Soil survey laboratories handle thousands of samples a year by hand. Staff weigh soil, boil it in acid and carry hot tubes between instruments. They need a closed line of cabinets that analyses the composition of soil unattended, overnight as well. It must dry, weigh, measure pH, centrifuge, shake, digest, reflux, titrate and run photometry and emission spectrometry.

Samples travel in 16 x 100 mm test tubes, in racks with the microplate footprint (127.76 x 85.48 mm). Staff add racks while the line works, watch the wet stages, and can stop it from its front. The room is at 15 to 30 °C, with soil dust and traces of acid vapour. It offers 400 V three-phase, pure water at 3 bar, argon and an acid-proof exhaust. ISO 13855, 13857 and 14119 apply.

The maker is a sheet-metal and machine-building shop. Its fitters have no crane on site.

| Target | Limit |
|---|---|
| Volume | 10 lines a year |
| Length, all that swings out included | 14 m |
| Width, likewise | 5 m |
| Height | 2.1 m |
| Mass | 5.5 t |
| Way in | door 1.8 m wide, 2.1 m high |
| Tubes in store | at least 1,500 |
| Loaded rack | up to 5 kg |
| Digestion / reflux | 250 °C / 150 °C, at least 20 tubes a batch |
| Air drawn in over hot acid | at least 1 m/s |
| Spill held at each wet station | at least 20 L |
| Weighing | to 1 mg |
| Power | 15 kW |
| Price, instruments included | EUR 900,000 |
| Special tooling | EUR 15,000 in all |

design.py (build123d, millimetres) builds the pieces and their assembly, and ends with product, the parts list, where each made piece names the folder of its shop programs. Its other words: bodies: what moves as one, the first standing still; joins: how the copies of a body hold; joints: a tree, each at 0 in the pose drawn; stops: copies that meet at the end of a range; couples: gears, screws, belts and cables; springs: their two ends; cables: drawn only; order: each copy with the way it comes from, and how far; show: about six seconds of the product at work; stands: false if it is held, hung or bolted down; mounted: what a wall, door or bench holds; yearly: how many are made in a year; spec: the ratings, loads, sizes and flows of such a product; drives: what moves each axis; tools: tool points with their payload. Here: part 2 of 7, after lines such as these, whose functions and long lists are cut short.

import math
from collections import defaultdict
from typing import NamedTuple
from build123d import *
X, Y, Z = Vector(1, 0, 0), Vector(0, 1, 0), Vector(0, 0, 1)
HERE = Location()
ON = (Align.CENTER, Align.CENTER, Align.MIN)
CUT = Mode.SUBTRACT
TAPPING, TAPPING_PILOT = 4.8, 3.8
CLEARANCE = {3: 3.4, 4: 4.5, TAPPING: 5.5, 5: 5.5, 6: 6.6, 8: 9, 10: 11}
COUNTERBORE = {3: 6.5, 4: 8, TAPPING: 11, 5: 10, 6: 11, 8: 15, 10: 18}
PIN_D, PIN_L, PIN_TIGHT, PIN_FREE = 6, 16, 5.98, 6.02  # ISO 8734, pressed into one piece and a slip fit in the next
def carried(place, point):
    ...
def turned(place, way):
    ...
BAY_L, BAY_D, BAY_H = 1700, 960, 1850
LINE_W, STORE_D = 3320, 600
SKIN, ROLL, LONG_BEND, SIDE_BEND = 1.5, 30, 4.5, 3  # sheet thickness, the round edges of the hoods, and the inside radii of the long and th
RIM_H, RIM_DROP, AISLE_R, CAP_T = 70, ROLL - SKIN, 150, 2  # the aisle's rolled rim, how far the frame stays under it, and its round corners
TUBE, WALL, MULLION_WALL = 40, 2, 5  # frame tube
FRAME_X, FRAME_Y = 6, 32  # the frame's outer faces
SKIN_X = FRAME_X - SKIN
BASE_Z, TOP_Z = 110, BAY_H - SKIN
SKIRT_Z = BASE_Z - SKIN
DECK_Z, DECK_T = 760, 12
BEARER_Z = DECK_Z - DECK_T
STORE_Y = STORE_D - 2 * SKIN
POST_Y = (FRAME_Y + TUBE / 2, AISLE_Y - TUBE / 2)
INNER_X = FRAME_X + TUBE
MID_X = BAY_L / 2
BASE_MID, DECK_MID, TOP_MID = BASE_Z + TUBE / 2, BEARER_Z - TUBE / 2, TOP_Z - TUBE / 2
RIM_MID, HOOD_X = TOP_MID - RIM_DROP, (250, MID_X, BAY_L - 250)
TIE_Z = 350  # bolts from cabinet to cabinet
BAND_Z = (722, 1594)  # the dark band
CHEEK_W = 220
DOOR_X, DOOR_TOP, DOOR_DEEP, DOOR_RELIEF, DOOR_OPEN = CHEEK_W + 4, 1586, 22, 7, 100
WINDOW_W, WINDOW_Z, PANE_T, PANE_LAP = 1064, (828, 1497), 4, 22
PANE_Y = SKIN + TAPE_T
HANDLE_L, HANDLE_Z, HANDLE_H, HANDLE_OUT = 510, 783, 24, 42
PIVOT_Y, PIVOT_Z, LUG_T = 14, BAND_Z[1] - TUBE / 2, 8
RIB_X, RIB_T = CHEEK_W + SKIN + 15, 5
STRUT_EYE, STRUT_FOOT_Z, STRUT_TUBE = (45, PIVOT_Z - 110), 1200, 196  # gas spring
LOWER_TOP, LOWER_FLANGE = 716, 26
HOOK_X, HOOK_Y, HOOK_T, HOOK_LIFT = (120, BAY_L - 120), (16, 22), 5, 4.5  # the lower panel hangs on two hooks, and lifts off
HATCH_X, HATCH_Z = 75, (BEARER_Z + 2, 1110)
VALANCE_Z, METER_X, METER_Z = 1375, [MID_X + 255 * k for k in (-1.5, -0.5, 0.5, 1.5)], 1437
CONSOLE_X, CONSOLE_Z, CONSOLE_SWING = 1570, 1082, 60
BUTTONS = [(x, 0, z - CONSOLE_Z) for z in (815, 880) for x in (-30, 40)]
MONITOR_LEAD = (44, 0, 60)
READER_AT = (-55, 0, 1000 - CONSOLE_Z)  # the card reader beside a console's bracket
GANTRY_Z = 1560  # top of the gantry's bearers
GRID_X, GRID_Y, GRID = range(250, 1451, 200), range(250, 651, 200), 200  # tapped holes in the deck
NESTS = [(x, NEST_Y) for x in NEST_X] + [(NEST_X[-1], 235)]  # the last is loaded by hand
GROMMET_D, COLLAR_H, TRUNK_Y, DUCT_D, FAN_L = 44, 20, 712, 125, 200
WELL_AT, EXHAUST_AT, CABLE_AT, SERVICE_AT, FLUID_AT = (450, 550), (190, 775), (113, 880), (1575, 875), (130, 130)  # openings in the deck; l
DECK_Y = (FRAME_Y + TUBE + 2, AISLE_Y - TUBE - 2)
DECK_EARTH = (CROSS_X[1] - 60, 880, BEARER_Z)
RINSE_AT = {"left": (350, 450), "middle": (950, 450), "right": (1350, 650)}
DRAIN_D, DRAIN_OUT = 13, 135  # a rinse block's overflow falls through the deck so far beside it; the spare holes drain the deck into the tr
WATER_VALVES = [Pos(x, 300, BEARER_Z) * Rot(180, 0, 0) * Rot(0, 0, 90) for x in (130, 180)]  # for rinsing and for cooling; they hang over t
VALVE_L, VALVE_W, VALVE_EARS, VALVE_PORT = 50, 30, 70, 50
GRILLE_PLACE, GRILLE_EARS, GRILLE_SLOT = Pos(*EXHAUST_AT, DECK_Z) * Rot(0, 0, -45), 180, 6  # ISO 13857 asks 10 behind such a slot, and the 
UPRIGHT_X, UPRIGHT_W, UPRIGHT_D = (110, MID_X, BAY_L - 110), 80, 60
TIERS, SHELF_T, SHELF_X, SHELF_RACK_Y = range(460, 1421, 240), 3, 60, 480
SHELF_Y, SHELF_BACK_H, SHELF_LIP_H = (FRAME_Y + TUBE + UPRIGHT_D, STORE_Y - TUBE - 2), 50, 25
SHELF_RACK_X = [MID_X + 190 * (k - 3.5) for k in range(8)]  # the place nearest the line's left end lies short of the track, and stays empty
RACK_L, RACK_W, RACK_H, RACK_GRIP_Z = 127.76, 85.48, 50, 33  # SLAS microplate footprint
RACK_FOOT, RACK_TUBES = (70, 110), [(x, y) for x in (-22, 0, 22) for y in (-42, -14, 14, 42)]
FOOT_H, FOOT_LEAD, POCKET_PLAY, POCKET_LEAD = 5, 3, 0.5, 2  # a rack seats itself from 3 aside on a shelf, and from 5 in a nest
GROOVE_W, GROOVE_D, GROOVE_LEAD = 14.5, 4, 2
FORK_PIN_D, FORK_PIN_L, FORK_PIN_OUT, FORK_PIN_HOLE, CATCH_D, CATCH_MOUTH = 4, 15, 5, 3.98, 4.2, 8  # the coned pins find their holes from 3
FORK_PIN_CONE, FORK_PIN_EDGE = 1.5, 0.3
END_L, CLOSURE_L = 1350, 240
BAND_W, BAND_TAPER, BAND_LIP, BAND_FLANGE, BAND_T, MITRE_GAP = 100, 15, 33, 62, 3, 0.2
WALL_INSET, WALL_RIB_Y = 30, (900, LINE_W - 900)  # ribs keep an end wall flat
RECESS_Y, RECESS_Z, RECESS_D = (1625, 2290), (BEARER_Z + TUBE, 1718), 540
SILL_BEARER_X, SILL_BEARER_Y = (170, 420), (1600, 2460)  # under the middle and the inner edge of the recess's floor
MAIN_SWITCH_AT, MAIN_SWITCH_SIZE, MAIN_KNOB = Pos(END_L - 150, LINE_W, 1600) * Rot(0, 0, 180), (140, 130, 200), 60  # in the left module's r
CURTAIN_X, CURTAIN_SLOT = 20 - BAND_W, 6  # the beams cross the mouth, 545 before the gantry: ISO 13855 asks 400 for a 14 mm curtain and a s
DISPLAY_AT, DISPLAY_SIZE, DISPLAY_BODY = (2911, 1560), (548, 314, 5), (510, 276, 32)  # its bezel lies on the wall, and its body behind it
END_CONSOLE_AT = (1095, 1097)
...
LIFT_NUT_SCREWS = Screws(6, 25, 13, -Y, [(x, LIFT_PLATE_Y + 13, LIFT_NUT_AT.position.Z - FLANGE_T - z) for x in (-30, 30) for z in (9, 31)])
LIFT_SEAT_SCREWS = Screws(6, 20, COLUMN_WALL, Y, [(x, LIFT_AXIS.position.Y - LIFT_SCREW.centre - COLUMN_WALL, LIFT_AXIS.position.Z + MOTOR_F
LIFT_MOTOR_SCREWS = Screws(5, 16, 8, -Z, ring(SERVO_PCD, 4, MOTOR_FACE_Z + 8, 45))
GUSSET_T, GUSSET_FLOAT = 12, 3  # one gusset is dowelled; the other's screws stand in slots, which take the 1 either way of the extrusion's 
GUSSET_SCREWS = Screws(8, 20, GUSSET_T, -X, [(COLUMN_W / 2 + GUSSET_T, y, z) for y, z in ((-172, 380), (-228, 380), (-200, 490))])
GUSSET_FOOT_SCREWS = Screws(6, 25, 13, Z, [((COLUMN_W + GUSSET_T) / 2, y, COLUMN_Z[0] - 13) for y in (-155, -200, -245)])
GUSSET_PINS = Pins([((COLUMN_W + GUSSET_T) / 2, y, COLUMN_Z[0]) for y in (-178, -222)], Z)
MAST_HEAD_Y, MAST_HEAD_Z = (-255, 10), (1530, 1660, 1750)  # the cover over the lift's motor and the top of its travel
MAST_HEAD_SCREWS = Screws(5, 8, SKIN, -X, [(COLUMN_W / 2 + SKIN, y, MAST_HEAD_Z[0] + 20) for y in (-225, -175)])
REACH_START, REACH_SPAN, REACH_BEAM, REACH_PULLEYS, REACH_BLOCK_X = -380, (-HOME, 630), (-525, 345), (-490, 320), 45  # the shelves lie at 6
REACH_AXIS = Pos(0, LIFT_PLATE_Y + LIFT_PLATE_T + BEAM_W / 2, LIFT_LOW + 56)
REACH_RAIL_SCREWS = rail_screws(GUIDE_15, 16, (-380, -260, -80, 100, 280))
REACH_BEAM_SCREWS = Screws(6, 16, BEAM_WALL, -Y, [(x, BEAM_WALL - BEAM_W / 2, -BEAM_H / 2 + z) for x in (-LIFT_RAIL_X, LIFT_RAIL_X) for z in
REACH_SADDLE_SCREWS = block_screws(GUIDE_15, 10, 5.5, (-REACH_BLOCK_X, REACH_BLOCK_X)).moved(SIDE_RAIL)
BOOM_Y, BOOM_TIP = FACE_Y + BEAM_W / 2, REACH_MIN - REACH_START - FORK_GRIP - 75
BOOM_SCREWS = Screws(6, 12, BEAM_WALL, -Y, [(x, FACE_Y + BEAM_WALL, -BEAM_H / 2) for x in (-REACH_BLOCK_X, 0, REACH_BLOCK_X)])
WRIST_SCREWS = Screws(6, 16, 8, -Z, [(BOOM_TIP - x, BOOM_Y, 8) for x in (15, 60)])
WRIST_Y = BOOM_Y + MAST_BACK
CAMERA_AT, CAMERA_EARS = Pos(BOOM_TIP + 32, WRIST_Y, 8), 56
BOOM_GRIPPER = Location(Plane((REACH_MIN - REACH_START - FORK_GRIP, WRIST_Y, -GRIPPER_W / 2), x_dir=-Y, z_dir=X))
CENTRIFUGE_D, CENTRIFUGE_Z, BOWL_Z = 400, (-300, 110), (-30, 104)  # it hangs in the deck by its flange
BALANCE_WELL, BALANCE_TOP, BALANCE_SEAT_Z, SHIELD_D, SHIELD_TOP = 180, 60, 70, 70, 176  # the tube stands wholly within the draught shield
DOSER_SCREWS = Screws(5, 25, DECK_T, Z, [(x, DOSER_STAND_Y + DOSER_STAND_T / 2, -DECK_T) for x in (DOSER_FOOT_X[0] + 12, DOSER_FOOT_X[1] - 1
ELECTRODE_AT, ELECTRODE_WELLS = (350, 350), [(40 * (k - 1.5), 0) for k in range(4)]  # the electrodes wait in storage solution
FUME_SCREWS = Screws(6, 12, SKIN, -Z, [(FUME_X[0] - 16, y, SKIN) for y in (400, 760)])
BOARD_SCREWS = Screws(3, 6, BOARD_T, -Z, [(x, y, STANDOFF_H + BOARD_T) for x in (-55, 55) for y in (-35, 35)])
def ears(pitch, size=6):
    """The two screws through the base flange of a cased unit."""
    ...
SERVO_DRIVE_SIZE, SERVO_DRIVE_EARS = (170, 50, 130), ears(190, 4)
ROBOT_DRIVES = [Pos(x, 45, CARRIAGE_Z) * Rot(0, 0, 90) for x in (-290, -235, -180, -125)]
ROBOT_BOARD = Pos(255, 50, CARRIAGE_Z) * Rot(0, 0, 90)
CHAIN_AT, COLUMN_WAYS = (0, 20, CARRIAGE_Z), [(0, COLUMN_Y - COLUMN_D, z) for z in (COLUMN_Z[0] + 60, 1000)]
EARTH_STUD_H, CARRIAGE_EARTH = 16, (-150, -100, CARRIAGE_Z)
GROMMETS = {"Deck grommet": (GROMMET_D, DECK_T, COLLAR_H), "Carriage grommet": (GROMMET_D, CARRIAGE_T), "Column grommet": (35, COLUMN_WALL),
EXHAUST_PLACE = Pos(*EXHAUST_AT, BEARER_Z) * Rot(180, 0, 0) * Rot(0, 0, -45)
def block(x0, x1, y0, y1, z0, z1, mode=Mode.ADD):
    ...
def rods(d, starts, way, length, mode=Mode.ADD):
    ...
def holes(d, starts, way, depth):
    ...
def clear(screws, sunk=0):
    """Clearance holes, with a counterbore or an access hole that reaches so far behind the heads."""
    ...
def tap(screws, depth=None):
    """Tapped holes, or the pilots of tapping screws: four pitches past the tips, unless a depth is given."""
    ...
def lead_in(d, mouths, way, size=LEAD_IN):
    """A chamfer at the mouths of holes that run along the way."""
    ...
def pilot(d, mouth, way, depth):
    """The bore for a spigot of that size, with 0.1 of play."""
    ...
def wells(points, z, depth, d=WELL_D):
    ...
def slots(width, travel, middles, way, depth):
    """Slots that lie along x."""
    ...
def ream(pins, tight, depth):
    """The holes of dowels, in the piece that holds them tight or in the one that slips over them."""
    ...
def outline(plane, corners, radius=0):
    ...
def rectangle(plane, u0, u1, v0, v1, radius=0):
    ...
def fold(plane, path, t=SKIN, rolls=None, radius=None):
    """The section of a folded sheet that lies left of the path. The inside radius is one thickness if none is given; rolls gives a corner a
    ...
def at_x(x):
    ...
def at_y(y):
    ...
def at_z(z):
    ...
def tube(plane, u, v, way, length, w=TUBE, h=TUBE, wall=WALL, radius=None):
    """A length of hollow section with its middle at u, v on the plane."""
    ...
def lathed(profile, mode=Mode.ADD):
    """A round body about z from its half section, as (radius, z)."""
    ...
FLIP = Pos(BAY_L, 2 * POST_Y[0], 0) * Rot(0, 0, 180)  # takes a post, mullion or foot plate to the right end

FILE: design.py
def hood(depth):
    with BuildPart() as cover:
        path = [(depth, BAY_H - RIM_H), (depth, BAY_H), (0, BAY_H), (0, BAND_Z[1]), (25, BAND_Z[1])]
        extrude(fold(at_x(SKIN_X), path, rolls={1: ROLL, 2: ROLL}, radius=LONG_BEND), BAY_L - 2 * SKIN_X, dir=X)
        clear(HOOD_SCREWS.moved(Pos(0, depth - BAY_D, 0)))
    return cover.part


def make_hood():
    return hood(BAY_D)


def make_store_hood():
    return hood(STORE_D - SKIN)


def make_aisle_corner():  # a cap that rounds a corner of the aisle; its origin lies where the faces of the two rims meet
    with BuildPart() as cap:
        low, back = BAY_H - RIM_H, -ROLL - 6
        with BuildSketch(at_z(low)):
            Polygon((back, back), (AISLE_R, back), (AISLE_R, AISLE_R), (back, AISLE_R), align=None)
            with Locations((AISLE_R, AISLE_R)):
                Circle(AISLE_R - CAP_T, mode=CUT)
        extrude(amount=RIM_H + CAP_T)
        fillet(cap.edges().filter_by(GeomType.CIRCLE).sort_by(Axis.Z)[-1], ROLL + CAP_T)
        for plane, way in ((at_x(back), X), (at_y(back), Y)):  # the seats on the two rims, with room for the glue
            with BuildSketch(plane) as rim:
                Polygon((back, low), (0, low), (0, BAY_H + 0.3), (back, BAY_H + 0.3), align=None)
                fillet(rim.vertices().group_by(Axis.Y)[-1].sort_by(Axis.X)[-1], ROLL)
            extrude(rim.sketch, AISLE_R - back, dir=way, mode=CUT)
    return cap.part


def make_back_panel():
    with BuildPart() as panel:
        path = [(SKIN_X, FRAME_Y + TUBE), (SKIN_X, 0), (BAY_L - SKIN_X, 0), (BAY_L - SKIN_X, FRAME_Y + TUBE)]
        extrude(fold(at_z(SKIRT_Z), path, radius=LONG_BEND), BAND_Z[1] - SKIRT_Z - 2, dir=Z)
        for x in (0, BAY_L - FRAME_X - 1):  # notches for the tie pads
            block(x, x + FRAME_X + 1, FRAME_Y - 4, FRAME_Y + TUBE, TIE_Z - 50, TIE_Z + 50, CUT)
        for end in (HERE, FLIP):
            clear(PANEL_SCREWS.only(0, 2).moved(end))
    return panel.part


def cheek(console):
    with BuildPart() as cover:
        path = [(SKIN_X, FRAME_Y + TUBE), (SKIN_X, 0), (CHEEK_W + SKIN, 0), (CHEEK_W + SKIN, FRAME_Y + TUBE)]
        extrude(fold(at_z(BAND_Z[0]), path, radius=SIDE_BEND), BAND_Z[1] - BAND_Z[0] - 2, dir=Z)
        for z0, z1 in ((BAND_Z[0], DECK_Z), (BAND_Z[1] - TUBE - 4, BAND_Z[1])):  # notches for the rails
            block(CHEEK_W - 1, CHEEK_W + 2, FRAME_Y - 4, FRAME_Y + TUBE, z0, z1, CUT)
        clear(PANEL_SCREWS.only(1, 2))
        clear(MULLION_SCREWS)
        holes(CLEARANCE[6], [(CHEEK_W, POST_Y[0], STRUT_FOOT_Z)], X, SKIN)
        if console:
            mirror(about=Plane.YZ.offset(MID_X), mode=Mode.REPLACE)
            console_holes(Pos(CONSOLE_X, 0, CONSOLE_Z))
            holes(16.5, [Vector(button) + (CONSOLE_X, 0, CONSOLE_Z) for button in BUTTONS], Y, SKIN)
            holes(9, [Vector(READER_AT) + (CONSOLE_X - 10, 0, CONSOLE_Z)], Y, SKIN)  # for the reader's lead
    return cover.part


def console_holes(place):
    clear(CONSOLE_SCREWS.moved(place))
    holes(18, [carried(place, MONITOR_LEAD)], turned(place, Y), SKIN)


def make_left_cheek():
    return cheek(False)


def make_right_cheek():
    return cheek(True)


def make_console_pad():
    with BuildPart() as pad:
        extrude(rectangle(at_y(SKIN), -50, 60, BUTTONS[0][2] - 22, 115, 6), 8, dir=Y)
        tap(CONSOLE_SCREWS, 8)
        holes(16, BUTTONS, Y, 8 + SKIN)
        holes(14, [MONITOR_LEAD], Y, 8 + SKIN)
    return pad.part


def make_window_door():
    with BuildPart() as door:
        path = [(DOOR_X, DOOR_DEEP), (DOOR_X, 0), (BAY_L - DOOR_X, 0), (BAY_L - DOOR_X, DOOR_DEEP)]
        extrude(fold(at_z(BAND_Z[0] + DOOR_RELIEF), path, radius=SIDE_BEND), DOOR_TOP - BAND_Z[0] - DOOR_RELIEF, dir=Z)
        extrude(fold(at_x(DOOR_X + DOOR_RELIEF), [(0, DOOR_TOP), (0, BAND_Z[0]), (DOOR_DEEP, BAND_Z[0])], radius=SIDE_BEND), BAY_L - 2 * (DOOR_X + DOOR_RELIEF), dir=X)
        extrude(rectangle(at_y(0), MID_X - WINDOW_W / 2, MID_X + WINDOW_W / 2, *WINDOW_Z, 6), SKIN, dir=Y, mode=CUT)
        clear(HANDLE_SCREWS.moved(Pos(MID_X, 0, HANDLE_Z)))
    return door.part


def make_window_pane():
    with BuildPart() as pane:
        half = WINDOW_W / 2 + PANE_LAP
        extrude(rectangle(at_y(PANE_Y), MID_X - half, MID_X + half, WINDOW_Z[0] - PANE_LAP, WINDOW_Z[1] + PANE_LAP, 10), PANE_T, dir=Y)
    return pane.part


def make_door_rib():  # carries the pivot and the gas spring's eye
    with BuildPart() as rib:
        eye_y, eye_z = STRUT_EYE
        corners = [(SKIN, eye_z - 60), (eye_y + 11, eye_z - 11), (eye_y + 11, eye_z + 11), (PIVOT_Y + 11, PIVOT_Z - 30), (PIVOT_Y + 11, DOOR_TOP - 2), (SKIN, DOOR_TOP - 2)]
        extrude(outline(at_x(0), corners, 3), RIB_T, dir=X)
        holes(8.1, [(0, PIVOT_Y, PIVOT_Z)], X, RIB_T)
        holes(6, [(0, eye_y, eye_z)], X, RIB_T)
    return rib.part


def make_lock_pad():  # welded into the door, for the lock's tongue
    with BuildPart() as pad:
        extrude(rectangle(at_y(SKIN), -25, 25, -9, 9, 2), LOCK_PAD_T, dir=Y)
        tap(TONGUE_SCREWS, LOCK_PAD_T)
    return pad.part


def make_handle():
    with BuildPart() as handle:
        half = HANDLE_L / 2
        with BuildSketch(at_z(-HANDLE_H / 2)) as bow:
            Polygon((-half, 0), (-half, -HANDLE_OUT), (half, -HANDLE_OUT), (half, 0), align=None)
            fillet(bow.vertices().group_by(Axis.Y)[0], HANDLE_OUT - 6)
            RectangleRounded(HANDLE_L - 56, 2 * (HANDLE_OUT - 12), 20, mode=CUT)
        extrude(amount=HANDLE_H)
        tap(HANDLE_SCREWS)
    return handle.part


def make_lower_panel():
    with BuildPart() as panel:
        path = [(LOWER_FLANGE, LOWER_TOP), (0, LOWER_TOP), (0, SKIRT_Z), (LOWER_FLANGE, SKIRT_Z)]
        extrude(fold(at_x(SKIN_X), path, radius=LONG_BEND), BAY_L - 2 * SKIN_X, dir=X)
        for x in HOOK_X:
            block(x - HOOK_T, x + HOOK_T, *HOOK_Y, LOWER_TOP - SKIN, LOWER_TOP, CUT)
    return panel.part


def valance(meters):
    with BuildPart() as strip:
        top, back = BAND_Z[1] - TUBE, FRAME_Y + TUBE + SKIN
        extrude(fold(at_x(DOOR_X + 36), [(back + 25, VALANCE_Z), (back, VALANCE_Z), (back, top), (FRAME_Y + 4, top)], radius=SIDE_BEND), BAY_L - 2 * DOOR_X - 72, dir=X)
        clear(VALANCE_SCREWS)
        for x in meters:
            clear(METER_SCREWS.moved(Pos(x, FRAME_Y + TUBE, METER_Z)))
    return strip.part


def make_fume_valance():
    return valance([])


def make_meter_panel():
    return valance(METER_X)


DECK_NESTS = {"Deck": NESTS[:2], "Fume deck": NESTS[:4], "Centrifuge deck": NESTS[2:5:2], "Well deck": NESTS[-2:]}


def deck(name, valves, well=0):
    """The plate with its grid, its nests' holes and its openings; one that has valves has drains too."""
    clear_of_well = lambda points: [(x, y, DECK_Z) for x, y in points if math.dist((x, y), WELL_AT) > well / 2 + 15]
    extrude(rectangle(at_z(BEARER_Z), INNER_X + 3, BAY_L - INNER_X - 3, *DECK_Y, 4), DECK_T)
    clear(DECK_SCREWS, DECK_T)
    holes(6, clear_of_well((x, y) for x in GRID_X for y in GRID_Y), -Z, DECK_T)
    for point in DECK_NESTS[name]:
        tap(NEST_SCREWS.moved(Pos(*point, DECK_Z)), DECK_T)
    holes(5, [DECK_EARTH], Z, DECK_T)
    holes(GROMMET_D, deck_ways(valves), -Z, DECK_T)
    for place in WATER_VALVES[:valves]:
        tap(ears(VALVE_EARS, 4).moved(place), DECK_T)
    if valves:
        holes(DRAIN_D, clear_of_well((x + DRAIN_OUT, y) for x, y in RINSE_AT.values()), -Z, DECK_T)
    if well:
        holes(well, [(*WELL_AT, DECK_Z)], -Z, DECK_T)


def deck_ways(wet):
    return [(*point, DECK_Z) for point in (CABLE_AT, SERVICE_AT, FLUID_AT)[: 3 if wet else 2]]


def make_deck():
    with BuildPart() as plate:
        deck("Deck", 1)
        tap(RINSE_SCREWS.moved(Pos(*ELECTRODE_AT, DECK_Z)), DECK_T)
    return plate.part


def make_fume_deck():  # with an exhaust
    with BuildPart() as plate:
        deck("Fume deck", 2)
        holes(150, [(*EXHAUST_AT, DECK_Z)], -Z, DECK_T)
        for screws in (ears(190).moved(EXHAUST_PLACE), ears(GRILLE_EARS).moved(GRILLE_PLACE), FUME_SCREWS.moved(Pos(0, 0, DECK_Z))):
            tap(screws, DECK_T)
    return plate.part


def make_centrifuge_deck():
    with BuildPart() as plate:
        deck("Centrifuge deck", 1, CENTRIFUGE_D + 4)
    return plate.part


def make_well_deck():  # opens round the balance's pedestal
    with BuildPart() as plate:
        deck("Well deck", 0, BALANCE_WELL)
        clear(DOSER_SCREWS.moved(Pos(*WELL_AT, DECK_Z)))
    return plate.part


# ======== Sample store


def make_upright():
    with BuildPart() as upright:
        tube(at_z(BASE_Z + 2), 0, FRAME_Y + TUBE + UPRIGHT_D / 2, Z, TOP_Z - BASE_Z - 4, UPRIGHT_W, UPRIGHT_D)
        clear(UPRIGHT_SCREWS, UPRIGHT_D)
    return upright.part


def make_shelf():
    with BuildPart() as shelf:
        block(SHELF_X, BAY_L - SHELF_X, *SHELF_Y, -SHELF_T, 0)
        for x in SHELF_RACK_X:
            w, l = RACK_FOOT[0] / 2 + POCKET_PLAY, RACK_FOOT[1] / 2 + POCKET_PLAY
            extrude(rectangle(at_z(-SHELF_T), x - w, x + w, SHELF_RACK_Y - l, SHELF_RACK_Y + l, 6), SHELF_T, mode=CUT)
    return shelf.part


def make_shelf_back():  # the notched strip that stands on a shelf's rear edge
    with BuildPart() as strip:
        block(SHELF_X, BAY_L - SHELF_X, SHELF_Y[0], SHELF_Y[0] + SHELF_T, 0, SHELF_BACK_H)
        for x in (MID_X + 370 * k for k in (-1.5, -0.5, 0.5, 1.5)):
            extrude(outline(at_y(SHELF_Y[0]), [(x - 110, SHELF_BACK_H), (x - 60, 22), (x + 60, 22), (x + 110, SHELF_BACK_H)]), SHELF_T, dir=Y, mode=CUT)
    return strip.part


def make_shelf_lip():  # a flat bar that stiffens a shelf's front edge
    with BuildPart() as lip:
        block(SHELF_X, BAY_L - SHELF_X, SHELF_Y[1] - SHELF_T, SHELF_Y[1], -SHELF_T - SHELF_LIP_H, -SHELF_T)
    return lip.part


def make_shelf_bracket():  # a spine beside an upright, with an arm under each shelf
    with BuildPart() as bracket:
        back, tip = SHELF_Y[0], SHELF_RACK_Y + 50
        block(0, SHELF_T, back - 30, back, TIERS[0] - 90, TIERS[-1] - SHELF_T)
        with BuildSketch(at_x(0)):
            with Locations(*[(0, z) for z in TIERS]):
                Polygon((back, -SHELF_T), (back, -90), (back + 30, -90), (tip, -20), (tip, -SHELF_T), align=None)
        extrude(amount=SHELF_T)
    return bracket.part


def make_store_liner():
    with BuildPart() as liner:
        block(0, SKIN, FRAME_Y + 4, STORE_Y - 4, BASE_Z + TUBE + 2, RIM_MID - TUBE / 2 - 2)
        holes(COUNTERBORE[10], [(0, y, TIE_Z) for y in (POST_Y[0], STORE_Y - TUBE / 2)], X, SKIN)
    return liner.part

# ======== End modules. Their x runs from the outer face of the frame toward the bays

END_Y = (POST_Y[0], LINE_W - POST_Y[0])
END_MID_Z = (SKIRT_Z + BAY_H) / 2
END_FLIP = Pos(0, LINE_W, 2 * END_MID_Z) * Rot(180, 0, 0)  # takes a band to the opposite edge
BAND_SCREWS = SHEET_SCREW._replace(grip=WALL, way=-X, seats=[(WALL, LINE_W / 2 + y, TOP_MID) for y in (-1260, 0, 1260)])
UPRIGHT_BAND_SCREWS = BAND_SCREWS._replace(seats=[(WALL, END_Y[0], END_MID_Z + z) for z in (-520, 520)])
SERVICE_SCREWS = BAND_SCREWS._replace(way=X, seats=[(TUBE - WALL, LINE_W / 2 + y, TOP_MID) for y in (-560, 560)])  # the closure wall comes off, to reach the aisle
LIP_Z = (SKIRT_Z + 38, BAY_H - 38)
WALL_SCREWS = SHEET_SCREW._replace(way=X, seats=[(-BAND_W, LINE_W / 2 + y, LIP_Z[1]) for y in (-1100, 0, 1100)] + [(-BAND_W, 38, END_MID_Z)])  # and as many again, turned over
LONG_BAND_AT, UPRIGHT_BAND_AT = Pos(0, 0, BAY_H), Pos(0, 0, SKIRT_Z) * Rot(90, 0, 0)
END_CONSOLE = Pos(-BAND_W, *END_CONSOLE_AT) * Rot(0, 0, -90)
DISPLAY_PLACE = Pos(-BAND_W, *DISPLAY_AT) * Rot(0, 0, -90)
SEAM_GAP, SEAM_SCREW_Y = 1, 11  # an end module's two hoods meet over its rear tie
END_WEIGH = Pos(END_L, 0, 0) * WEIGH


def end_feet_x(length):
    return (TUBE + 24, length - INNER_X - 24) if length == END_L else (length - 100,)


def skirt_screws(length):
    return SHEET_SCREW._replace(way=Z, seats=[(x, END_Y[0], SKIRT_Z) for x in ((250, length - 250) if length == END_L else (TUBE + 30,))])


def seam_screws(length, *ys):
    return SHEET_SCREW._replace(seats=[(x, y, BAY_H) for x, _, _ in skirt_screws(length).seats for y in ys])


def make_end_rail():
    with BuildPart() as rail:
        tube(at_y(FRAME_Y), TUBE / 2, TOP_MID, Y, LINE_W - 2 * FRAME_Y)
        clear(BAND_SCREWS, TUBE)
        clear(SERVICE_SCREWS, TUBE)
        box = BOX_SCREWS.only(0, 1).moved(END_WEIGH * BOX_AT)
        holes(TAPPING_PILOT, [(0, seat.Y, TOP_MID) for seat in box.seats], X, WALL)
    return rail.part


def make_end_post():
    with BuildPart() as post:
        tube(at_z(BASE_Z + TUBE), TUBE / 2, 0, Z, TOP_Z - BASE_Z - 2 * TUBE)
        clear(UPRIGHT_BAND_SCREWS.moved(Pos(0, -END_Y[0], 0)), TUBE)
        clear(TIE_BOLTS.moved(Pos(INNER_X - BAY_L, 0, 0)), TUBE)
    return post.part


def end_tie(length):
    with BuildPart() as tie:
        tube(at_x(TUBE), 0, 0, X, length - INNER_X - TUBE)
        holes(18, [(x, 0, -TUBE / 2) for x in end_feet_x(length)], Z, WALL)
        tap(skirt_screws(length).moved(Pos(0, -END_Y[0], -BASE_MID)), WALL)
        tap(seam_screws(length, -SEAM_SCREW_Y, SEAM_SCREW_Y).moved(Pos(0, 0, -TOP_MID)), WALL)
        if length == END_L:
            holes(TAPPING_PILOT, [(seat.X, 0, TUBE / 2) for seat in DECK_SCREWS.only(0, 1).moved(END_WEIGH).seats], -Z, WALL)
    return tie.part


def make_end_tie():
    return end_tie(END_L)


def make_closure_tie():
    return end_tie(CLOSURE_L)


def make_end_bearer():
    with BuildPart() as bearer:
        tube(at_x(TUBE), WEIGH_Y[1], GANTRY_Z - TUBE / 2, X, END_L - INNER_X - TUBE)
        clear(BEARER_SCREWS.moved(END_WEIGH), TUBE)
    return bearer.part


def make_sill_bearer():
    with BuildPart() as bearer:
        tube(at_y(SILL_BEARER_Y[0]), 0, BEARER_Z + TUBE / 2, Y, SILL_BEARER_Y[1] - SILL_BEARER_Y[0])
    return bearer.part


def end_hood(length, seam, aisle=None):
    """A side wall with its rolled edge, and the roof as far as the seam; a roof that borders the aisle rolls down into it."""
    path = [(seam - SEAM_GAP / 2, BAY_H), (0, BAY_H), (0, SKIRT_Z), (FRAME_Y + TUBE - 4, SKIRT_Z)]
    extrude(fold(at_x(0), path, rolls={1: ROLL}, radius=LONG_BEND), length - SKIN_X, dir=X)
    if aisle:
        rim = [(length + ROLL, BAY_H - RIM_H), (length + ROLL, BAY_H), (length - ROLL, BAY_H)]
        extrude(fold(at_y(aisle[0] + 2), rim, rolls={1: ROLL}), aisle[1] - aisle[0] - 4, dir=Y)
    for x in end_feet_x(length):
        block(x - 26, x + 26, POST_Y[0] - 29, FRAME_Y + TUBE, SKIRT_Z, BASE_Z, CUT)
    clear(skirt_screws(length))
    clear(seam_screws(length, seam - SEAM_SCREW_Y))


def make_end_hood():
    with BuildPart() as cover:
        end_hood(END_L, END_Y[1], (BAY_D, LINE_W - STORE_D + SKIN))
        with Locations(*ROOF_VENTS):
            Box(*VENT_HOLE, 2 * SKIN, mode=CUT)
    return cover.part


def make_rear_end_hood():
    with BuildPart() as cover:
        end_hood(END_L, END_Y[0])
        mirror(about=at_y(LINE_W / 2), mode=Mode.REPLACE)
        clear(MAIN_SWITCH_SCREWS.moved(MAIN_SWITCH_AT))
        holes(MAIN_KNOB + 2, [MAIN_SWITCH_AT.position], -Y, SKIN)
    return cover.part


def make_closure_hood():
    with BuildPart() as cover:
        end_hood(CLOSURE_L, END_Y[0])
    return cover.part


def make_front_closure_hood():
    with BuildPart() as cover:
        end_hood(CLOSURE_L, END_Y[1], (BAY_D, LINE_W - BAY_D))
        mirror(about=at_y(LINE_W / 2), mode=Mode.REPLACE)
    return cover.part


def make_roof_rib():  # stitch welded under the roof
    with BuildPart() as rib:
        tube(at_x(TUBE + 4), 0, TOP_MID, X, END_L - INNER_X - TUBE - 8)
    return rib.part


def make_end_hatch_wall():
    with BuildPart() as wall:
        x = END_L - FRAME_X
        block(x, x + SKIN, BAY_D + 2, LINE_W - STORE_D - 2, BASE_Z + 8, TOP_Z - 6)
        extrude(rectangle(at_x(x), BAY_D + 100, WEIGH_Y[1] - 50, *HATCH_Z, 10), SKIN, mode=CUT)
    return wall.part


def make_closure_wall():
    with BuildPart() as wall:
        block(CLOSURE_L - FRAME_X, CLOSURE_L - SKIN_X, BAY_D + 2, LINE_W - BAY_D - 2, BASE_Z + 8, TOP_Z - 6)
        for z in (0, BASE_MID - TOP_MID):
            tap(SERVICE_SCREWS.moved(Pos(CLOSURE_L - INNER_X, 0, z)), SKIN)
    return wall.part


BAND_NOSE = SKIN - BAND_W
BAND_SECTION = [(0, 0), (BAND_NOSE, -BAND_TAPER), (BAND_NOSE, -BAND_TAPER - BAND_LIP), (BAND_NOSE + BAND_T, -BAND_TAPER - BAND_LIP), (BAND_NOSE + BAND_T, -BAND_TAPER - 2),
                (-BAND_T, -BAND_T), (-BAND_T, -BAND_FLANGE), (0, -BAND_FLANGE)]


def band(length):
    """One side of the green band: an extrusion along y with its outer edge on z = 0, mitred at both ends."""
    extrude(outline(Plane.XZ, BAND_SECTION), length, dir=Y)
    split(bisect_by=Plane((0, MITRE_GAP, 0), z_dir=Y + Z))
    split(bisect_by=Plane((0, length - MITRE_GAP, 0), z_dir=Z - Y))


def make_long_band():
    with BuildPart() as strip:
        band(LINE_W)
        for screws in (BAND_SCREWS, WALL_SCREWS.only(0, 1, 2)):
            tap(screws.moved(LONG_BAND_AT.inverse()), BAND_T)
    return strip.part


def make_upright_band():
    with BuildPart() as strip:
        band(BAY_H - SKIRT_Z)
        for screws in (UPRIGHT_BAND_SCREWS, WALL_SCREWS.only(3)):
            tap(screws.moved(UPRIGHT_BAND_AT.inverse()), BAND_T)
    return strip.part


def end_wall():
    """One flat sheet on the lips of the band."""
    block(-BAND_W, BAND_NOSE, WALL_INSET, LINE_W - WALL_INSET, SKIRT_Z + WALL_INSET, BAY_H - WALL_INSET)
    for side in (HERE, END_FLIP):
        clear(WALL_SCREWS.moved(side))


def make_end_wall():
    with BuildPart() as wall:
        end_wall()
    return wall.part


def make_loading_wall():
    with BuildPart() as wall:
        end_wall()
        extrude(rectangle(at_x(-BAND_W), RECESS_Y[0] + SKIN, RECESS_Y[1] - SKIN, RECESS_Z[0] + SKIN, RECESS_Z[1] - SKIN, 3), SKIN, mode=CUT)
        console_holes(END_CONSOLE)
        with Locations(DISPLAY_PLACE):
            Box(DISPLAY_BODY[0] + 2, 2 * SKIN, DISPLAY_BODY[1] + 2, mode=CUT)
        clear(DISPLAY_SCREWS.moved(DISPLAY_PLACE))
    return wall.part


def make_wall_rib():  # stitch welded behind an end wall
    with BuildPart() as rib:
        low = BAND_TAPER + BAND_LIP + 4
        tube(at_z(SKIRT_Z + low), BAND_NOSE + TUBE / 2, 0, Z, BAY_H - SKIRT_Z - 2 * low)
    return rib.part


def make_recess_liner():
    with BuildPart() as liner:
        (y0, y1), (z0, z1) = RECESS_Y, RECESS_Z
        extrude(fold(at_x(SKIN - BAND_W), [(y0, z1 - SKIN), (y0, z0), (y1, z0)]), RECESS_D, dir=X)
        clear(CURTAIN_SCREWS)
        extrude(rectangle(at_y(y0), CURTAIN_X - CURTAIN_SLOT / 2, CURTAIN_X + CURTAIN_SLOT / 2, z0 + 10, z1 - 10, 2), SKIN, dir=Y, mode=CUT)  # for the light curtain's beams
    return liner.part


def make_band_trim():  # the rounded end of the dark band
    with BuildPart() as trim:
        with BuildSketch(at_y(0)) as shape:
            Polygon((-84, BAND_Z[0]), (-SKIN_X, BAND_Z[0]), (-SKIN_X, BAND_Z[1] - 2), (-84, BAND_Z[1] - 2), align=None)
            fillet(shape.vertices().group_by(Axis.X)[0], 35)
        extrude(amount=3)
    return trim.part


# ======== The aisle robot's belt axis, and the gantries' own pieces


def beam(x0, x1, y=0):
    tube(at_x(x0), y, -BEAM_H / 2, X, x1 - x0, BEAM_W, BEAM_H, BEAM_WALL, BEAM_WALL)


def end_fittings(guide, first, last):
    """Where the buffers and the limit switches stand along a rail, for blocks whose middles run from first to last."""
    out, trip, side = (guide.length + BUFFER_D) / 2, guide.length / 2 - TRIP, guide.width / 2 - 6 if guide is GUIDE_15 else 3.5 - guide.width / 2
    return [(first - out, 0, 0), (last + out, 0, 0)], [(first - trip, side, 0), (last + trip, side, 0)]


LIFT_FITTINGS = end_fittings(GUIDE_20, -LIFT_BLOCK_Z, LIFT_TRAVEL + LIFT_BLOCK_Z)
LIFT_SWITCHES = [(28, LIFT_AXIS.position.Y - LIFT_SCREW.centre, LIFT_NUT_AT.position.Z - FLANGE_T + z) for z in (TRIP - 40, LIFT_TRAVEL - TRIP)]  # they sense the nut block
REACH_FITTINGS = end_fittings(GUIDE_15, REACH_START + REACH_SPAN[0] - REACH_BLOCK_X, REACH_START + REACH_SPAN[1] + REACH_BLOCK_X)


def rail_seat(screws, fittings, place, depth):
    tap(screws.moved(place), depth)
    holes(5, [carried(place, point) for point in fittings[0] + fittings[1]], turned(place, -Z), depth)


def bracket_seats(pulleys):
    for screws, x in zip((BRACKET_SCREWS, IDLER_SCREWS), pulleys):
        tap(screws.moved(Pos(x, 0, 0)), BEAM_WALL)


def make_reach_beam():
    with BuildPart() as bar:
        beam(*REACH_BEAM)
        rail_seat(REACH_RAIL_SCREWS, REACH_FITTINGS, SIDE_RAIL, BEAM_WALL)
        bracket_seats(REACH_PULLEYS)
        clear(REACH_BEAM_SCREWS, BEAM_W)
    return bar.part


def make_motor_bracket():
    with BuildPart() as bracket:
        extrude(rectangle(at_y(-BEAM_W / 2), -34, 34, 2 - BEAM_H, PULLEY_Z + 34, 6), BRACKET_T)
        pilot(SERVO_PILOT, DRIVE_AT.position, Y, BRACKET_T)
        clear(GEAR_SCREWS.moved(DRIVE_AT))
        clear(BRACKET_SCREWS)
    return bracket.part


def make_idler_bracket():
    with BuildPart() as bracket:
        extrude(rectangle(at_y(-BEAM_W / 2), -25, 25, 22 - BEAM_H, PULLEY_Z + 16, 6), BRACKET_T)
        holes(8, [DRIVE_AT.position], Y, BRACKET_T)
        with BuildSketch(at_y(-BEAM_W / 2)):  # slots, to tension the belt
            with Locations(*[(x, z) for x, _, z in IDLER_SCREWS.seats]):
                SlotCenterToCenter(7, CLEARANCE[6])
        extrude(amount=BRACKET_T, mode=CUT)
    return bracket.part


def make_belt_clamp():
    with BuildPart() as clamp:
        extrude(rectangle(at_z(CLAMP_Z), *CLAMP_X, -17, 17, 3), 8)
        block(*CLAMP_X, -BELT_W / 2 - 0.3, BELT_W / 2 + 0.3, CLAMP_Z, CLAMP_Z + BELT_T - CLAMP_SQUEEZE, CUT)
        with BuildSketch(at_z(CLAMP_Z)):  # grooves for the belt's teeth
            with Locations((sum(CLAMP_X) / 2, 0)), GridLocations(BELT_PITCH, 1, CLAMP_TEETH, 1):
                SlotOverall(BELT_W + 0.6, 3.4, rotation=90)
        extrude(amount=BELT_T + 2.2, mode=CUT)
        clear(CAP_SCREWS)
    return clamp.part


def make_belt_tab():
    with BuildPart() as tab:
        block(*CLAMP_X, -17, SADDLE_Y, CLAMP_Z - 12, CLAMP_Z)
        tap(CAP_SCREWS, 12)
        tap(TAB_SCREWS)
    return tab.part


def make_head_bracket():  # a length of angle, which hangs the Z module on the Y slider
    with BuildPart() as bracket:
        (tall, wide), t = ANGLE_LEGS, ANGLE_T
        extrude(outline(at_y(-ANGLE_L / 2), [(0, 0), (wide, 0), (wide, t), (t, t), (t, tall), (0, tall)]), ANGLE_L, dir=Y)
        clear(ANGLE_SCREWS.moved(ANGLE_AT.inverse()))
        clear(Z_FOOT_SCREWS.moved(ANGLE_AT.inverse() * Z_AXIS))
    return bracket.part


def make_quill():
    with BuildPart() as quill:
        block(*QUILL_X, -QUILL_W / 2, QUILL_W / 2, Z_MODULE.height, Z_MODULE.height + QUILL_T)
        clear(QUILL_SCREWS)
        clear(HAND_SCREWS.moved(HAND_AT))
    return quill.part


FINGER_GROOVE = (9, 2.5)  # its two edges centre a tube


def make_tube_finger():  # slim enough to pass between the tubes of a rack
    with BuildPart() as finger:
        block(*FINGER_X, -FINGER_W / 2, FINGER_W / 2, *FINGER_Z)
        block(FINGER_X[0], FINGER_X[0] + FINGER_GROOVE[1], -FINGER_GROOVE[0] / 2, FINGER_GROOVE[0] / 2, *FINGER_Z, CUT)
        tap(TUBE_FINGER_SCREWS, FINGER_X[1] - FINGER_X[0])
    return finger.part


# ======== The aisle robot's gripper

HALF_TURN = Rot(0, 0, 180)
JAW_STOPS = [(JAW_BLOCK_X + x, JAW_Y + 7.5, GRIPPER_T - 6) for x in (-(GUIDE_9.length + DOWEL_D) / 2, JAW_TRAVEL + (GUIDE_9.length + DOWEL_D) / 2)]


def make_gripper_body():
    with BuildPart() as body:
        extrude(rectangle(Plane.XY, -GRIPPER_L / 2, GRIPPER_L / 2, -GRIPPER_W / 2, GRIPPER_W / 2, 3), GRIPPER_T)
        Hole(MOTOR_PILOT / 2 + 0.05)
        clear(JAW_MOTOR_SCREWS, GRIPPER_T)
        for side in (HERE, HALF_TURN):
            tap(JAW_RAIL_SCREWS.moved(side * JAW_RAIL), GRIPPER_T)
        holes(DOWEL_HOLE, [(x, y, 0) for x, y, _ in JAW_STOPS], Z, GRIPPER_T)
        tap(GRIPPER_SCREWS)
    return body.part


def make_jaw_pinion():
    pitch_r = MODULE * PINION_TEETH / 2
    base_r, root_r, tip_r = pitch_r * math.cos(math.radians(20)), pitch_r - 1.25 * MODULE, pitch_r + MODULE
    involute = lambda r: math.tan(math.acos(base_r / r)) - math.acos(base_r / r)
    half = lambda r: (math.pi * MODULE / 2 - BACKLASH) / (2 * pitch_r) + involute(pitch_r) - involute(max(r, base_r))
    flank = [(r * math.cos(half(r)), r * math.sin(half(r))) for r in (base_r + (tip_r - base_r) * k / 4 for k in range(5))]
    foot = ((root_r - 0.3) * math.cos(half(base_r)), (root_r - 0.3) * math.sin(half(base_r)))
    with BuildSketch() as tooth:
        with BuildLine():
            Spline(*flank)
            Spline(*[(x, -y) for x, y in flank])
            Line(flank[-1], (flank[-1][0], -flank[-1][1]))
            Polyline(flank[0], foot, (foot[0], -foot[1]), (flank[0][0], -flank[0][1]))
        make_face()
    with BuildPart() as pinion:
        with BuildSketch(at_z(PINION_Z[0])):
            Circle(root_r)
            with PolarLocations(0, PINION_TEETH):
                add(tooth.sketch)
        extrude(amount=PINION_Z[1] - PINION_Z[0])
        rods(PINION_HUB, [(0, 0, GRIPPER_T + 1)], Z, PINION_Z[0] - GRIPPER_T - 1)
        Hole(JAW_SHAFT / 2)
        holes(3, [(0, 0, GRIPPER_T + 5)], X, PINION_HUB / 2)
    return pinion.part


def make_jaw_rack():
    with BuildPart() as rack:
        pitch_y, step, lean = MODULE * PINION_TEETH / 2, RACK_STEP, math.tan(math.radians(20))
        block(-10.5 * step, 5.5 * step - 1, pitch_y - MODULE, JAW_Y + 12, JAW_Z, JAW_Z + JAW_T)
        gap = lambda y: step / 4 + BACKLASH / 2 - (y - pitch_y) * lean
        low, high = pitch_y - MODULE, pitch_y + 1.25 * MODULE
        with BuildSketch(at_z(JAW_Z)):
            with Locations(*[(x, 0) for x in RACK_GAPS]):
                Polygon((-gap(low), low), (gap(low), low), (gap(high), high), (-gap(high), high), align=None)
        extrude(amount=JAW_T, mode=CUT)
        clear(JAW_SCREWS)
        tap(FINGER_SCREWS, JAW_T)
    return rack.part


def make_fork_finger():
    with BuildPart() as finger:
        seat, inner = JAW_Z + JAW_T, RACK_W / 2 - GROOVE_D
        with BuildSketch(at_y(-7)) as side:
            Polygon((3, seat), (inner + 10, seat), (inner + 10, FORK_GRIP + 55), (inner + 3, FORK_GRIP + 55), (inner, FORK_GRIP + 47), (inner, seat + 14), (3, seat + 14), align=None)
            fillet(side.vertices().sort_by_distance((inner, seat + 14))[0], 9)
        extrude(amount=14, dir=Y)
        block(3, inner + 10, 7, JAW_Y + 10, seat, seat + FINGER_SCREWS.grip)
        clear(FINGER_SCREWS)
        holes(FORK_PIN_HOLE, [(inner, 0, FORK_GRIP)], X, 10)
    return finger.part


# ======== Aisle robot

TRACK_STOP_X = SECTION_L / 2 - (TRACK_START - TRACK_X - TRACK_BLOCK_X - (GUIDE_25.length + TRACK_BUFFER_D) / 2)


def both_ends(screws, inward=False):
    """The screws on both sides of x = 0; inward counts their places from the ends of a section."""
    return screws._replace(seats=[(side * (SECTION_L / 2 - x if inward else x), y, z) for x, y, z in screws.seats for side in (-1, 1)])


def make_bed_beam():
    with BuildPart() as bar:
        tube(at_x(0.5 - SECTION_L / 2), -BED_Y, SLEEPER_T + BED_H / 2, X, SECTION_L - 1, BED_W, BED_H, BED_WALL)
        tap(both_ends(SPLICE_SCREWS.only(1), True), BED_WALL)
    return bar.part


def make_rail_seat():
    with BuildPart() as seat:
        half = SECTION_L / 2 - 0.5
        block(-half, half, *SEAT_Y, BED_Z - SEAT_T, BED_Z)
        block(30 - TRACK_STOP_X, TRACK_STOP_X - 30, (GUIDE_25.rail_w - GAUGE) / 2, TRACK_RACK_Y - TRACK_RACK_W, BED_Z, BED_Z + DATUM_H)
        tap(both_ends(TRACK_RAIL_SCREWS, True).moved(Pos(0, -GAUGE / 2, BED_Z)), SEAT_T)
        tap(both_ends(TRACK_RACK_SCREWS, True), SEAT_T)
        holes(8, [(x * TRACK_STOP_X, -GAUGE / 2, BED_Z) for x in (-1, 1)], -Z, SEAT_T)
    return seat.part


def make_splice_plate():
    with BuildPart() as plate:
        _, y, z = SPLICE_SCREWS.seats[0]
        block(-100, 100, y, y + SPLICE_T, z - 15, z + 15)
        clear(SPLICE_SCREWS)
    return plate.part


def make_sleeper():
    with BuildPart() as sleeper:
        block(-50, 50, -270, 270, 0, SLEEPER_T)
        holes(14, [(-20, y, 0) for y in (-240, 240)], Z, SLEEPER_T)  # floor anchors
        holes(12, [(20, y, 0) for y in (-240, 240)], Z, SLEEPER_T)  # jack screws
    return sleeper.part


def make_cable_trough():  # a length of channel, in which the drag chain lies
    with BuildPart() as trough:
        half = SECTION_L / 2 - 10
        block(-half, half, -TROUGH_W / 2, TROUGH_W / 2, 0, TROUGH_H)
        block(-half, half, TROUGH_T - TROUGH_W / 2, TROUGH_W / 2 - TROUGH_T, TROUGH_T, TROUGH_H, CUT)
    return trough.part

def make_carriage_plate():
    with BuildPart() as plate:
        extrude(rectangle(at_z(CARRIAGE_Z - CARRIAGE_T), -CARRIAGE_L / 2, CARRIAGE_L / 2, -CARRIAGE_W / 2, CARRIAGE_W / 2, 15), CARRIAGE_T)
        for screws in TRACK_BLOCK_SCREWS:
            clear(screws, CARRIAGE_T)
        holes(TRACK_PILOT + MESH_PLAY, [TRACK_DRIVE_AT.position], -Z, CARRIAGE_T)
        clear(TRACK_GEAR_SCREWS._replace(size=6).moved(TRACK_DRIVE_AT), CARRIAGE_T)
        for side in (HERE, OTHER_WALL):
            clear(WALL_FOOT_SCREWS.moved(side), CARRIAGE_T)
            ream(WALL_FOOT_PINS.moved(side), False, CARRIAGE_T)
        holes(5, [(x, y, CARRIAGE_Z) for x, y, _ in TRACK_SWITCHES], -Z, CARRIAGE_T)
        for side in (HERE, HALF_TURN):
            tap(both_ends(COVER_SCREWS).moved(side))
        for place in ROBOT_DRIVES:
            tap(SERVO_DRIVE_EARS.moved(place))
        holes(3, [carried(ROBOT_BOARD, (x, y, 0)) for x, y, _ in BOARD_SCREWS.seats], -Z, 9)
        holes(GROMMET_D, [CHAIN_AT], -Z, CARRIAGE_T)
        holes(5, [CARRIAGE_EARTH], -Z, 10)
        holes(GLAND_PLATE_SCREWS.size, GLAND_POSTS, -Z, 12)
    return plate.part


OTHER_WALL = Pos(0, PEDESTAL_T - 2 * PEDESTAL_Y, 0)
FAR_SHELF_SCREWS = SHELF_SCREWS._replace(way=Y, seats=[(x, -y, z) for x, y, z in SHELF_SCREWS.seats])


def make_pedestal_wall():
    with BuildPart() as wall:
        block(*PEDESTAL_X, PEDESTAL_Y - PEDESTAL_T, PEDESTAL_Y, CARRIAGE_Z, REDUCER_Z - PEDESTAL_T)
        extrude(rectangle(at_y(PEDESTAL_Y), -45, 60, CARRIAGE_Z + 35, REDUCER_Z - 50, 15), PEDESTAL_T, mode=CUT)
        tap(WALL_FOOT_SCREWS)
        tap(WALL_TOP_SCREWS)
        for pins in (WALL_FOOT_PINS, WALL_TOP_PINS):
            ream(pins, True, PIN_L / 2 + 3)
        middles = SHELF_SCREWS.moved(Pos((BELT_TAKE_UP - BELT_SLACKEN) / 2, 0, 0))
        slots(SEAT_SLOT_W, BELT_SLACKEN + BELT_TAKE_UP, middles.seats, middles.way, middles.grip)
        tap(TENSION_BAR_SCREWS.only(1))
    return wall.part


def make_pedestal_top():
    with BuildPart() as top:
        extrude(rectangle(at_z(REDUCER_Z - PEDESTAL_T), PEDESTAL_X[0], PEDESTAL_X[1], -PEDESTAL_Y - 3, PEDESTAL_Y + 3, 5), PEDESTAL_T)
        pilot(REDUCER_PILOT, (0, 0, REDUCER_Z), -Z, PEDESTAL_T)
        tap(REDUCER_SCREWS.moved(Pos(0, 0, REDUCER_Z)), PEDESTAL_T)
        holes(8, [TURN_STOP], -Z, PEDESTAL_T)
        holes(5, [(x, y, REDUCER_Z) for x, y, _ in TURN_SWITCHES], -Z, PEDESTAL_T)
        for side in (HERE, OTHER_WALL):
            clear(WALL_TOP_SCREWS.moved(side), PEDESTAL_T)
            ream(WALL_TOP_PINS.moved(side), False, PEDESTAL_T)
    return top.part


def make_turn_motor_seat():
    with BuildPart() as seat:
        block(*TURN_SEAT_X, PEDESTAL_T - PEDESTAL_Y, PEDESTAL_Y - PEDESTAL_T, 0, TURN_SEAT_T)
        pilot(SERVO_PILOT, (0, 0, 0), Z, TURN_SEAT_T)
        tap(FLANGE_SCREWS, TURN_SEAT_T)
        for screws in (SHELF_SCREWS, FAR_SHELF_SCREWS):
            tap(screws.moved(TURN_MOTOR_AT.inverse()))
        tap(TENSION_SCREW._replace(length=TENSION_SCREW.length + BELT_TAKE_UP).moved(TURN_MOTOR_AT.inverse()))
    return seat.part


def make_belt_tension_bar():
    with BuildPart() as bar:
        x, _, z = TENSION_AT.position
        block(x - TENSION_BAR_T, x, -PEDESTAL_Y, PEDESTAL_Y, z - TENSION_BAR_H / 2, z + TENSION_BAR_H / 2)
        clear(TENSION_BAR_SCREWS)
        clear(TENSION_SCREW)
    return bar.part


def make_carriage_cover():  # one of two halves, which slide off along the track while the mast stays on
    with BuildPart() as cover:
        y, top, low = CARRIAGE_W / 2 + SKIN, REDUCER_Z + SKIN, CARRIAGE_Z - CARRIAGE_T + 2
        extrude(fold(at_x(0.5), [(y, low), (y, top), (-y, top), (-y, low)]), CARRIAGE_L / 2 - 0.5, dir=X)
        extrude(rectangle(at_z(REDUCER_Z), -20, 90, 3 - PEDESTAL_Y, PEDESTAL_Y - 3, 10), SKIN, mode=CUT)
        clear(COVER_SCREWS)
        clear(COVER_SCREWS.moved(OTHER_SKIRT))
    return cover.part


OTHER_SKIRT = Pos(sum(x for x, _, _ in COVER_SCREWS.seats), 0, 0) * HALF_TURN


def make_turn_plate():
    with BuildPart() as plate:
        half, back = COLUMN_W / 2 + GUSSET_T + 6, -262 - MAST_BACK
        extrude(outline(at_z(TURN_Z), [(-half, back), (half, back), (half, -30), (50, 65), (-50, 65), (-half, -30)], 15), TURN_T)
        holes(26.2, [(0, 0, TURN_Z)], Z, TURN_T)
        pilot(OUTPUT_D, (0, 0, TURN_Z), Z, OUTPUT_SUNK)
        ream(OUTPUT_PIN, True, TURN_T)
        holes(8, [TURN_LUG], Z, TURN_T)
        clear(OUTPUT_SCREWS.moved(Pos(0, 0, REDUCER_Z)), TURN_T)
        tap(TUBE_FOOT_SCREWS.moved(TUBE_FOOT_AT))
        clear(GUSSET_FOOT_SCREWS.moved(MAST_AT), TURN_T)
        ream(GUSSET_PINS.moved(MAST_AT), False, TURN_T)
        floating = GUSSET_FOOT_SCREWS.moved(MAST_AT * OTHER_GUSSET)
        slots(CLEARANCE[floating.size], GUSSET_FLOAT, floating.seats, Z, floating.grip)
        slots(COUNTERBORE[floating.size], GUSSET_FLOAT, floating.seats, -Z, TURN_T)
    return plate.part


OTHER_GUSSET = Pos(0, -400, 0) * Rot(0, 0, 180)


def make_cable_liner():
    with BuildPart() as liner:
        top = TURN_Z + TURN_T
        bore, r, rim = LINER_BORE / 2, LINER_D / 2, LINER_FLANGE / 2
        lathed([(bore, top - LINER_L), (r, top - LINER_L), (r, top), (rim, top), (rim, top + LINER_FLANGE_T), (bore, top + LINER_FLANGE_T)])
    return liner.part


def make_cable_tube_foot():
    with BuildPart() as foot:
        bore, hub, rim = TUBE_FOOT_BORE / 2, TUBE_FOOT_HUB / 2, TUBE_FOOT_D / 2
        lathed([(bore, 0), (rim, 0), (rim, TUBE_FOOT_T), (hub, TUBE_FOOT_T), (hub, TUBE_FOOT_H), (bore, TUBE_FOOT_H)])
        pilot(CABLE_TUBE_D, (0, 0, TUBE_FOOT_H), -Z, TUBE_SOCKET)
        pilot(LINER_FLANGE, (0, 0, 0), Z, LINER_RECESS)
        clear(TUBE_FOOT_SCREWS)
    return foot.part


def make_cable_tube():
    with BuildPart() as bar:
        Cylinder(CABLE_TUBE_D / 2, CABLE_TUBE_L, align=ON)
        Hole(CABLE_TUBE_D / 2 - CABLE_TUBE_WALL)
        holes(GLAND_D, [(0, 0, CABLE_TUBE_L)], -Z, CABLE_TUBE_TAP)
    return bar.part


def make_gland_plate():
    with BuildPart() as plate:
        length, width, t = GLAND_PLATE_SIZE
        block(-length / 2, length / 2, -width / 2, width / 2, GLAND_Z - t, GLAND_Z)
        holes(GLAND_D, [(0, 0, GLAND_Z)], -Z, t)
        clear(GLAND_PLATE_SCREWS)
    return plate.part


def make_column():
    with BuildPart() as column:
        w, floor, back = COLUMN_W / 2, LIFT_AXIS.position.Y - LIFT_SCREW.centre, COLUMN_Y - COLUMN_D
        with BuildSketch(at_z(COLUMN_Z[0])):
            for t, mode in ((0, Mode.ADD), (COLUMN_WALL, CUT)):
                half = [(w - t, back + t), (w - t, COLUMN_Y - t), (42 + t, COLUMN_Y - t), (42 + t, floor - t)]
                Polygon(*half, *[(-x, y) for x, y in half[::-1]], align=None, mode=mode)
        extrude(amount=COLUMN_Z[1] - COLUMN_Z[0])
        for rail in LIFT_RAILS:
            tap(LIFT_RAIL_SCREWS.moved(rail), COLUMN_WALL)
        holes(5, [carried(LIFT_RAILS[0], point) for point in LIFT_FITTINGS[0]] + [carried(LIFT_RAILS[1], point) for point in LIFT_FITTINGS[0]], -Y, COLUMN_WALL)
        holes(5, LIFT_SWITCHES, -Y, COLUMN_WALL)
        tap(fixed_screws(LIFT_SCREW).moved(LIFT_AXIS), COLUMN_WALL)
        tap(floating_screws(LIFT_SCREW).moved(LIFT_AXIS), COLUMN_WALL)
        clear(LIFT_SEAT_SCREWS, COLUMN_D)
        for side in (HERE, OTHER_GUSSET):
            tap(GUSSET_SCREWS.moved(side), COLUMN_WALL)
            tap(MAST_HEAD_SCREWS.moved(side), COLUMN_WALL)
        holes(GROMMETS["Column grommet"][0], COLUMN_WAYS, Y, COLUMN_WALL)
    return column.part


def make_mast_head():
    with BuildPart() as cover:
        x, (back, front), (foot, low, top) = COLUMN_W / 2 + SKIN, MAST_HEAD_Y, MAST_HEAD_Z
        extrude(fold(at_y(back), [(x, foot), (x, top), (-x, top), (-x, foot)], rolls={1: 15, 2: 15}), front - back, dir=Y)
        extrude(rectangle(Plane.YZ, COLUMN_Y - 2, front + 20, foot - 20, low, 10), x, both=True, mode=CUT)  # the lift's slide rises under it
        for side in (HERE, OTHER_GUSSET):
            clear(MAST_HEAD_SCREWS.moved(side))
    return cover.part


def make_gusset():
    with BuildPart() as gusset:
        z = COLUMN_Z[0]
        extrude(outline(at_x(COLUMN_W / 2), [(-255, z), (-145, z), (-145, z + 50), (-178, z + 155), (-222, z + 155), (-255, z + 50)]), GUSSET_T, dir=X)
        clear(GUSSET_SCREWS)
        tap(GUSSET_FOOT_SCREWS)
        ream(GUSSET_PINS, True, PIN_L / 2 + 3)
    return gusset.part


def make_lift_motor_seat():
    with BuildPart() as seat:
        half = [(41, -LIFT_SCREW.centre), (41, -8), (31, 31)]
        extrude(outline(at_z(MOTOR_FACE_Z - 12), half + [(-x, y) for x, y in half[::-1]]), 12)
        pilot(SERVO_PILOT, (0, 0, MOTOR_FACE_Z), -Z, 12)
        tap(LIFT_MOTOR_SCREWS, 12)
        tap(LIFT_SEAT_SCREWS.moved(LIFT_AXIS.inverse()))
    return seat.part


def make_lift_nut_block():  # of steel, as its back is the target of the limit switches
    with BuildPart() as carrier:
        top = LIFT_NUT_AT.position.Z - FLANGE_T
        block(-38, 38, LIFT_AXIS.position.Y - LIFT_NUT_BACK, LIFT_PLATE_Y, top - 40, top)
        pilot(LIFT_SCREW.nut_d, LIFT_NUT_AT.position - Z * FLANGE_T, -Z, 40)
        tap(nut_screws(LIFT_SCREW).moved(LIFT_NUT_AT))
        tap(LIFT_NUT_SCREWS)
    return carrier.part


def make_lift_plate():
    with BuildPart() as plate:
        extrude(rectangle(at_y(LIFT_PLATE_Y), -88, 88, LIFT_LOW - 79, LIFT_LOW + 79, 8), LIFT_PLATE_T, dir=Y)
        for screws in LIFT_BLOCK_SCREWS:
            clear(screws, LIFT_PLATE_T)
        clear(LIFT_NUT_SCREWS, LIFT_PLATE_T)
        tap(REACH_BEAM_SCREWS.moved(REACH_AXIS), LIFT_PLATE_T)
    return plate.part


def make_reach_saddle():
    with BuildPart() as saddle:
        extrude(outline(at_y(SADDLE_Y), [(-70, -BEAM_H), (70, -BEAM_H), (70, 0), (24, CLAMP_Z + 2), (-24, CLAMP_Z + 2), (-70, 0)], 5), SADDLE_T, dir=Y)
        clear(REACH_SADDLE_SCREWS, SADDLE_T)
        clear(TAB_SCREWS, SADDLE_T)
        tap(BOOM_SCREWS, SADDLE_T)
    return saddle.part


def make_boom():
    with BuildPart() as boom:
        beam(-70, BOOM_TIP, BOOM_Y)
        clear(BOOM_SCREWS, BEAM_W)
        tap(WRIST_SCREWS, BEAM_WALL)
    return boom.part


def make_wrist_plate():
    with BuildPart() as plate:
        heel, nose, half = BOOM_TIP - 72, BOOM_GRIPPER.position.X + GRIPPER_T + 3, 25
        corners = [(heel, BOOM_Y - half), (BOOM_TIP, BOOM_Y - half), (nose, WRIST_Y - half), (nose, WRIST_Y + half), (BOOM_TIP - 10, WRIST_Y + half), (heel, BOOM_Y + half)]
        extrude(outline(Plane.XY, corners, 4), 8)
        clear(WRIST_SCREWS)
        tap(ears(CAMERA_EARS, 4).moved(CAMERA_AT), 8)
        clear(GRIPPER_SCREWS.moved(BOOM_GRIPPER))
    return plate.part


# ======== Racks, nests and the process units that the maker builds


def make_sample_rack():
    with BuildPart() as rack:
        extrude(rectangle(Plane.XY, -RACK_W / 2, RACK_W / 2, -RACK_L / 2, RACK_L / 2, 3.2), RACK_H)
        extrude(rectangle(Plane.XY, -RACK_FOOT[0] / 2, RACK_FOOT[0] / 2, -RACK_FOOT[1] / 2, RACK_FOOT[1] / 2, 6), -FOOT_H)
        chamfer(rack.faces().sort_by(Axis.Z)[0].edges(), FOOT_LEAD)
        half = [(RACK_W / 2 - GROOVE_D, GROOVE_W / 2), (RACK_W / 2 - GROOVE_LEAD, GROOVE_W / 2), (RACK_W / 2, GROOVE_W / 2 + GROOVE_LEAD)]
        for side in (-1, 1):  # grooves for the fork, and holes for its pins
            section = [(side * x, RACK_GRIP_Z + z) for x, z in half + [(x, -z) for x, z in half[::-1]]]
            extrude(outline(Plane.XZ, section), RACK_L / 2, both=True, mode=CUT)
            mouth = [(side * half[0][0], 0, RACK_GRIP_Z)]
            holes(CATCH_D, mouth, -X * side, FORK_PIN_OUT + 1)
            lead_in(CATCH_D, mouth, -X * side, (CATCH_MOUTH - CATCH_D) / 2)
        wells(RACK_TUBES, RACK_H, 42)
    return rack.part


def make_fork_pin():
    with BuildPart() as pin:
        r = FORK_PIN_D / 2
        lathed([(0, 0), (r - FORK_PIN_EDGE, 0), (r, FORK_PIN_EDGE), (r, FORK_PIN_L - FORK_PIN_CONE), (r - FORK_PIN_CONE, FORK_PIN_L), (0, FORK_PIN_L)])
    return pin.part
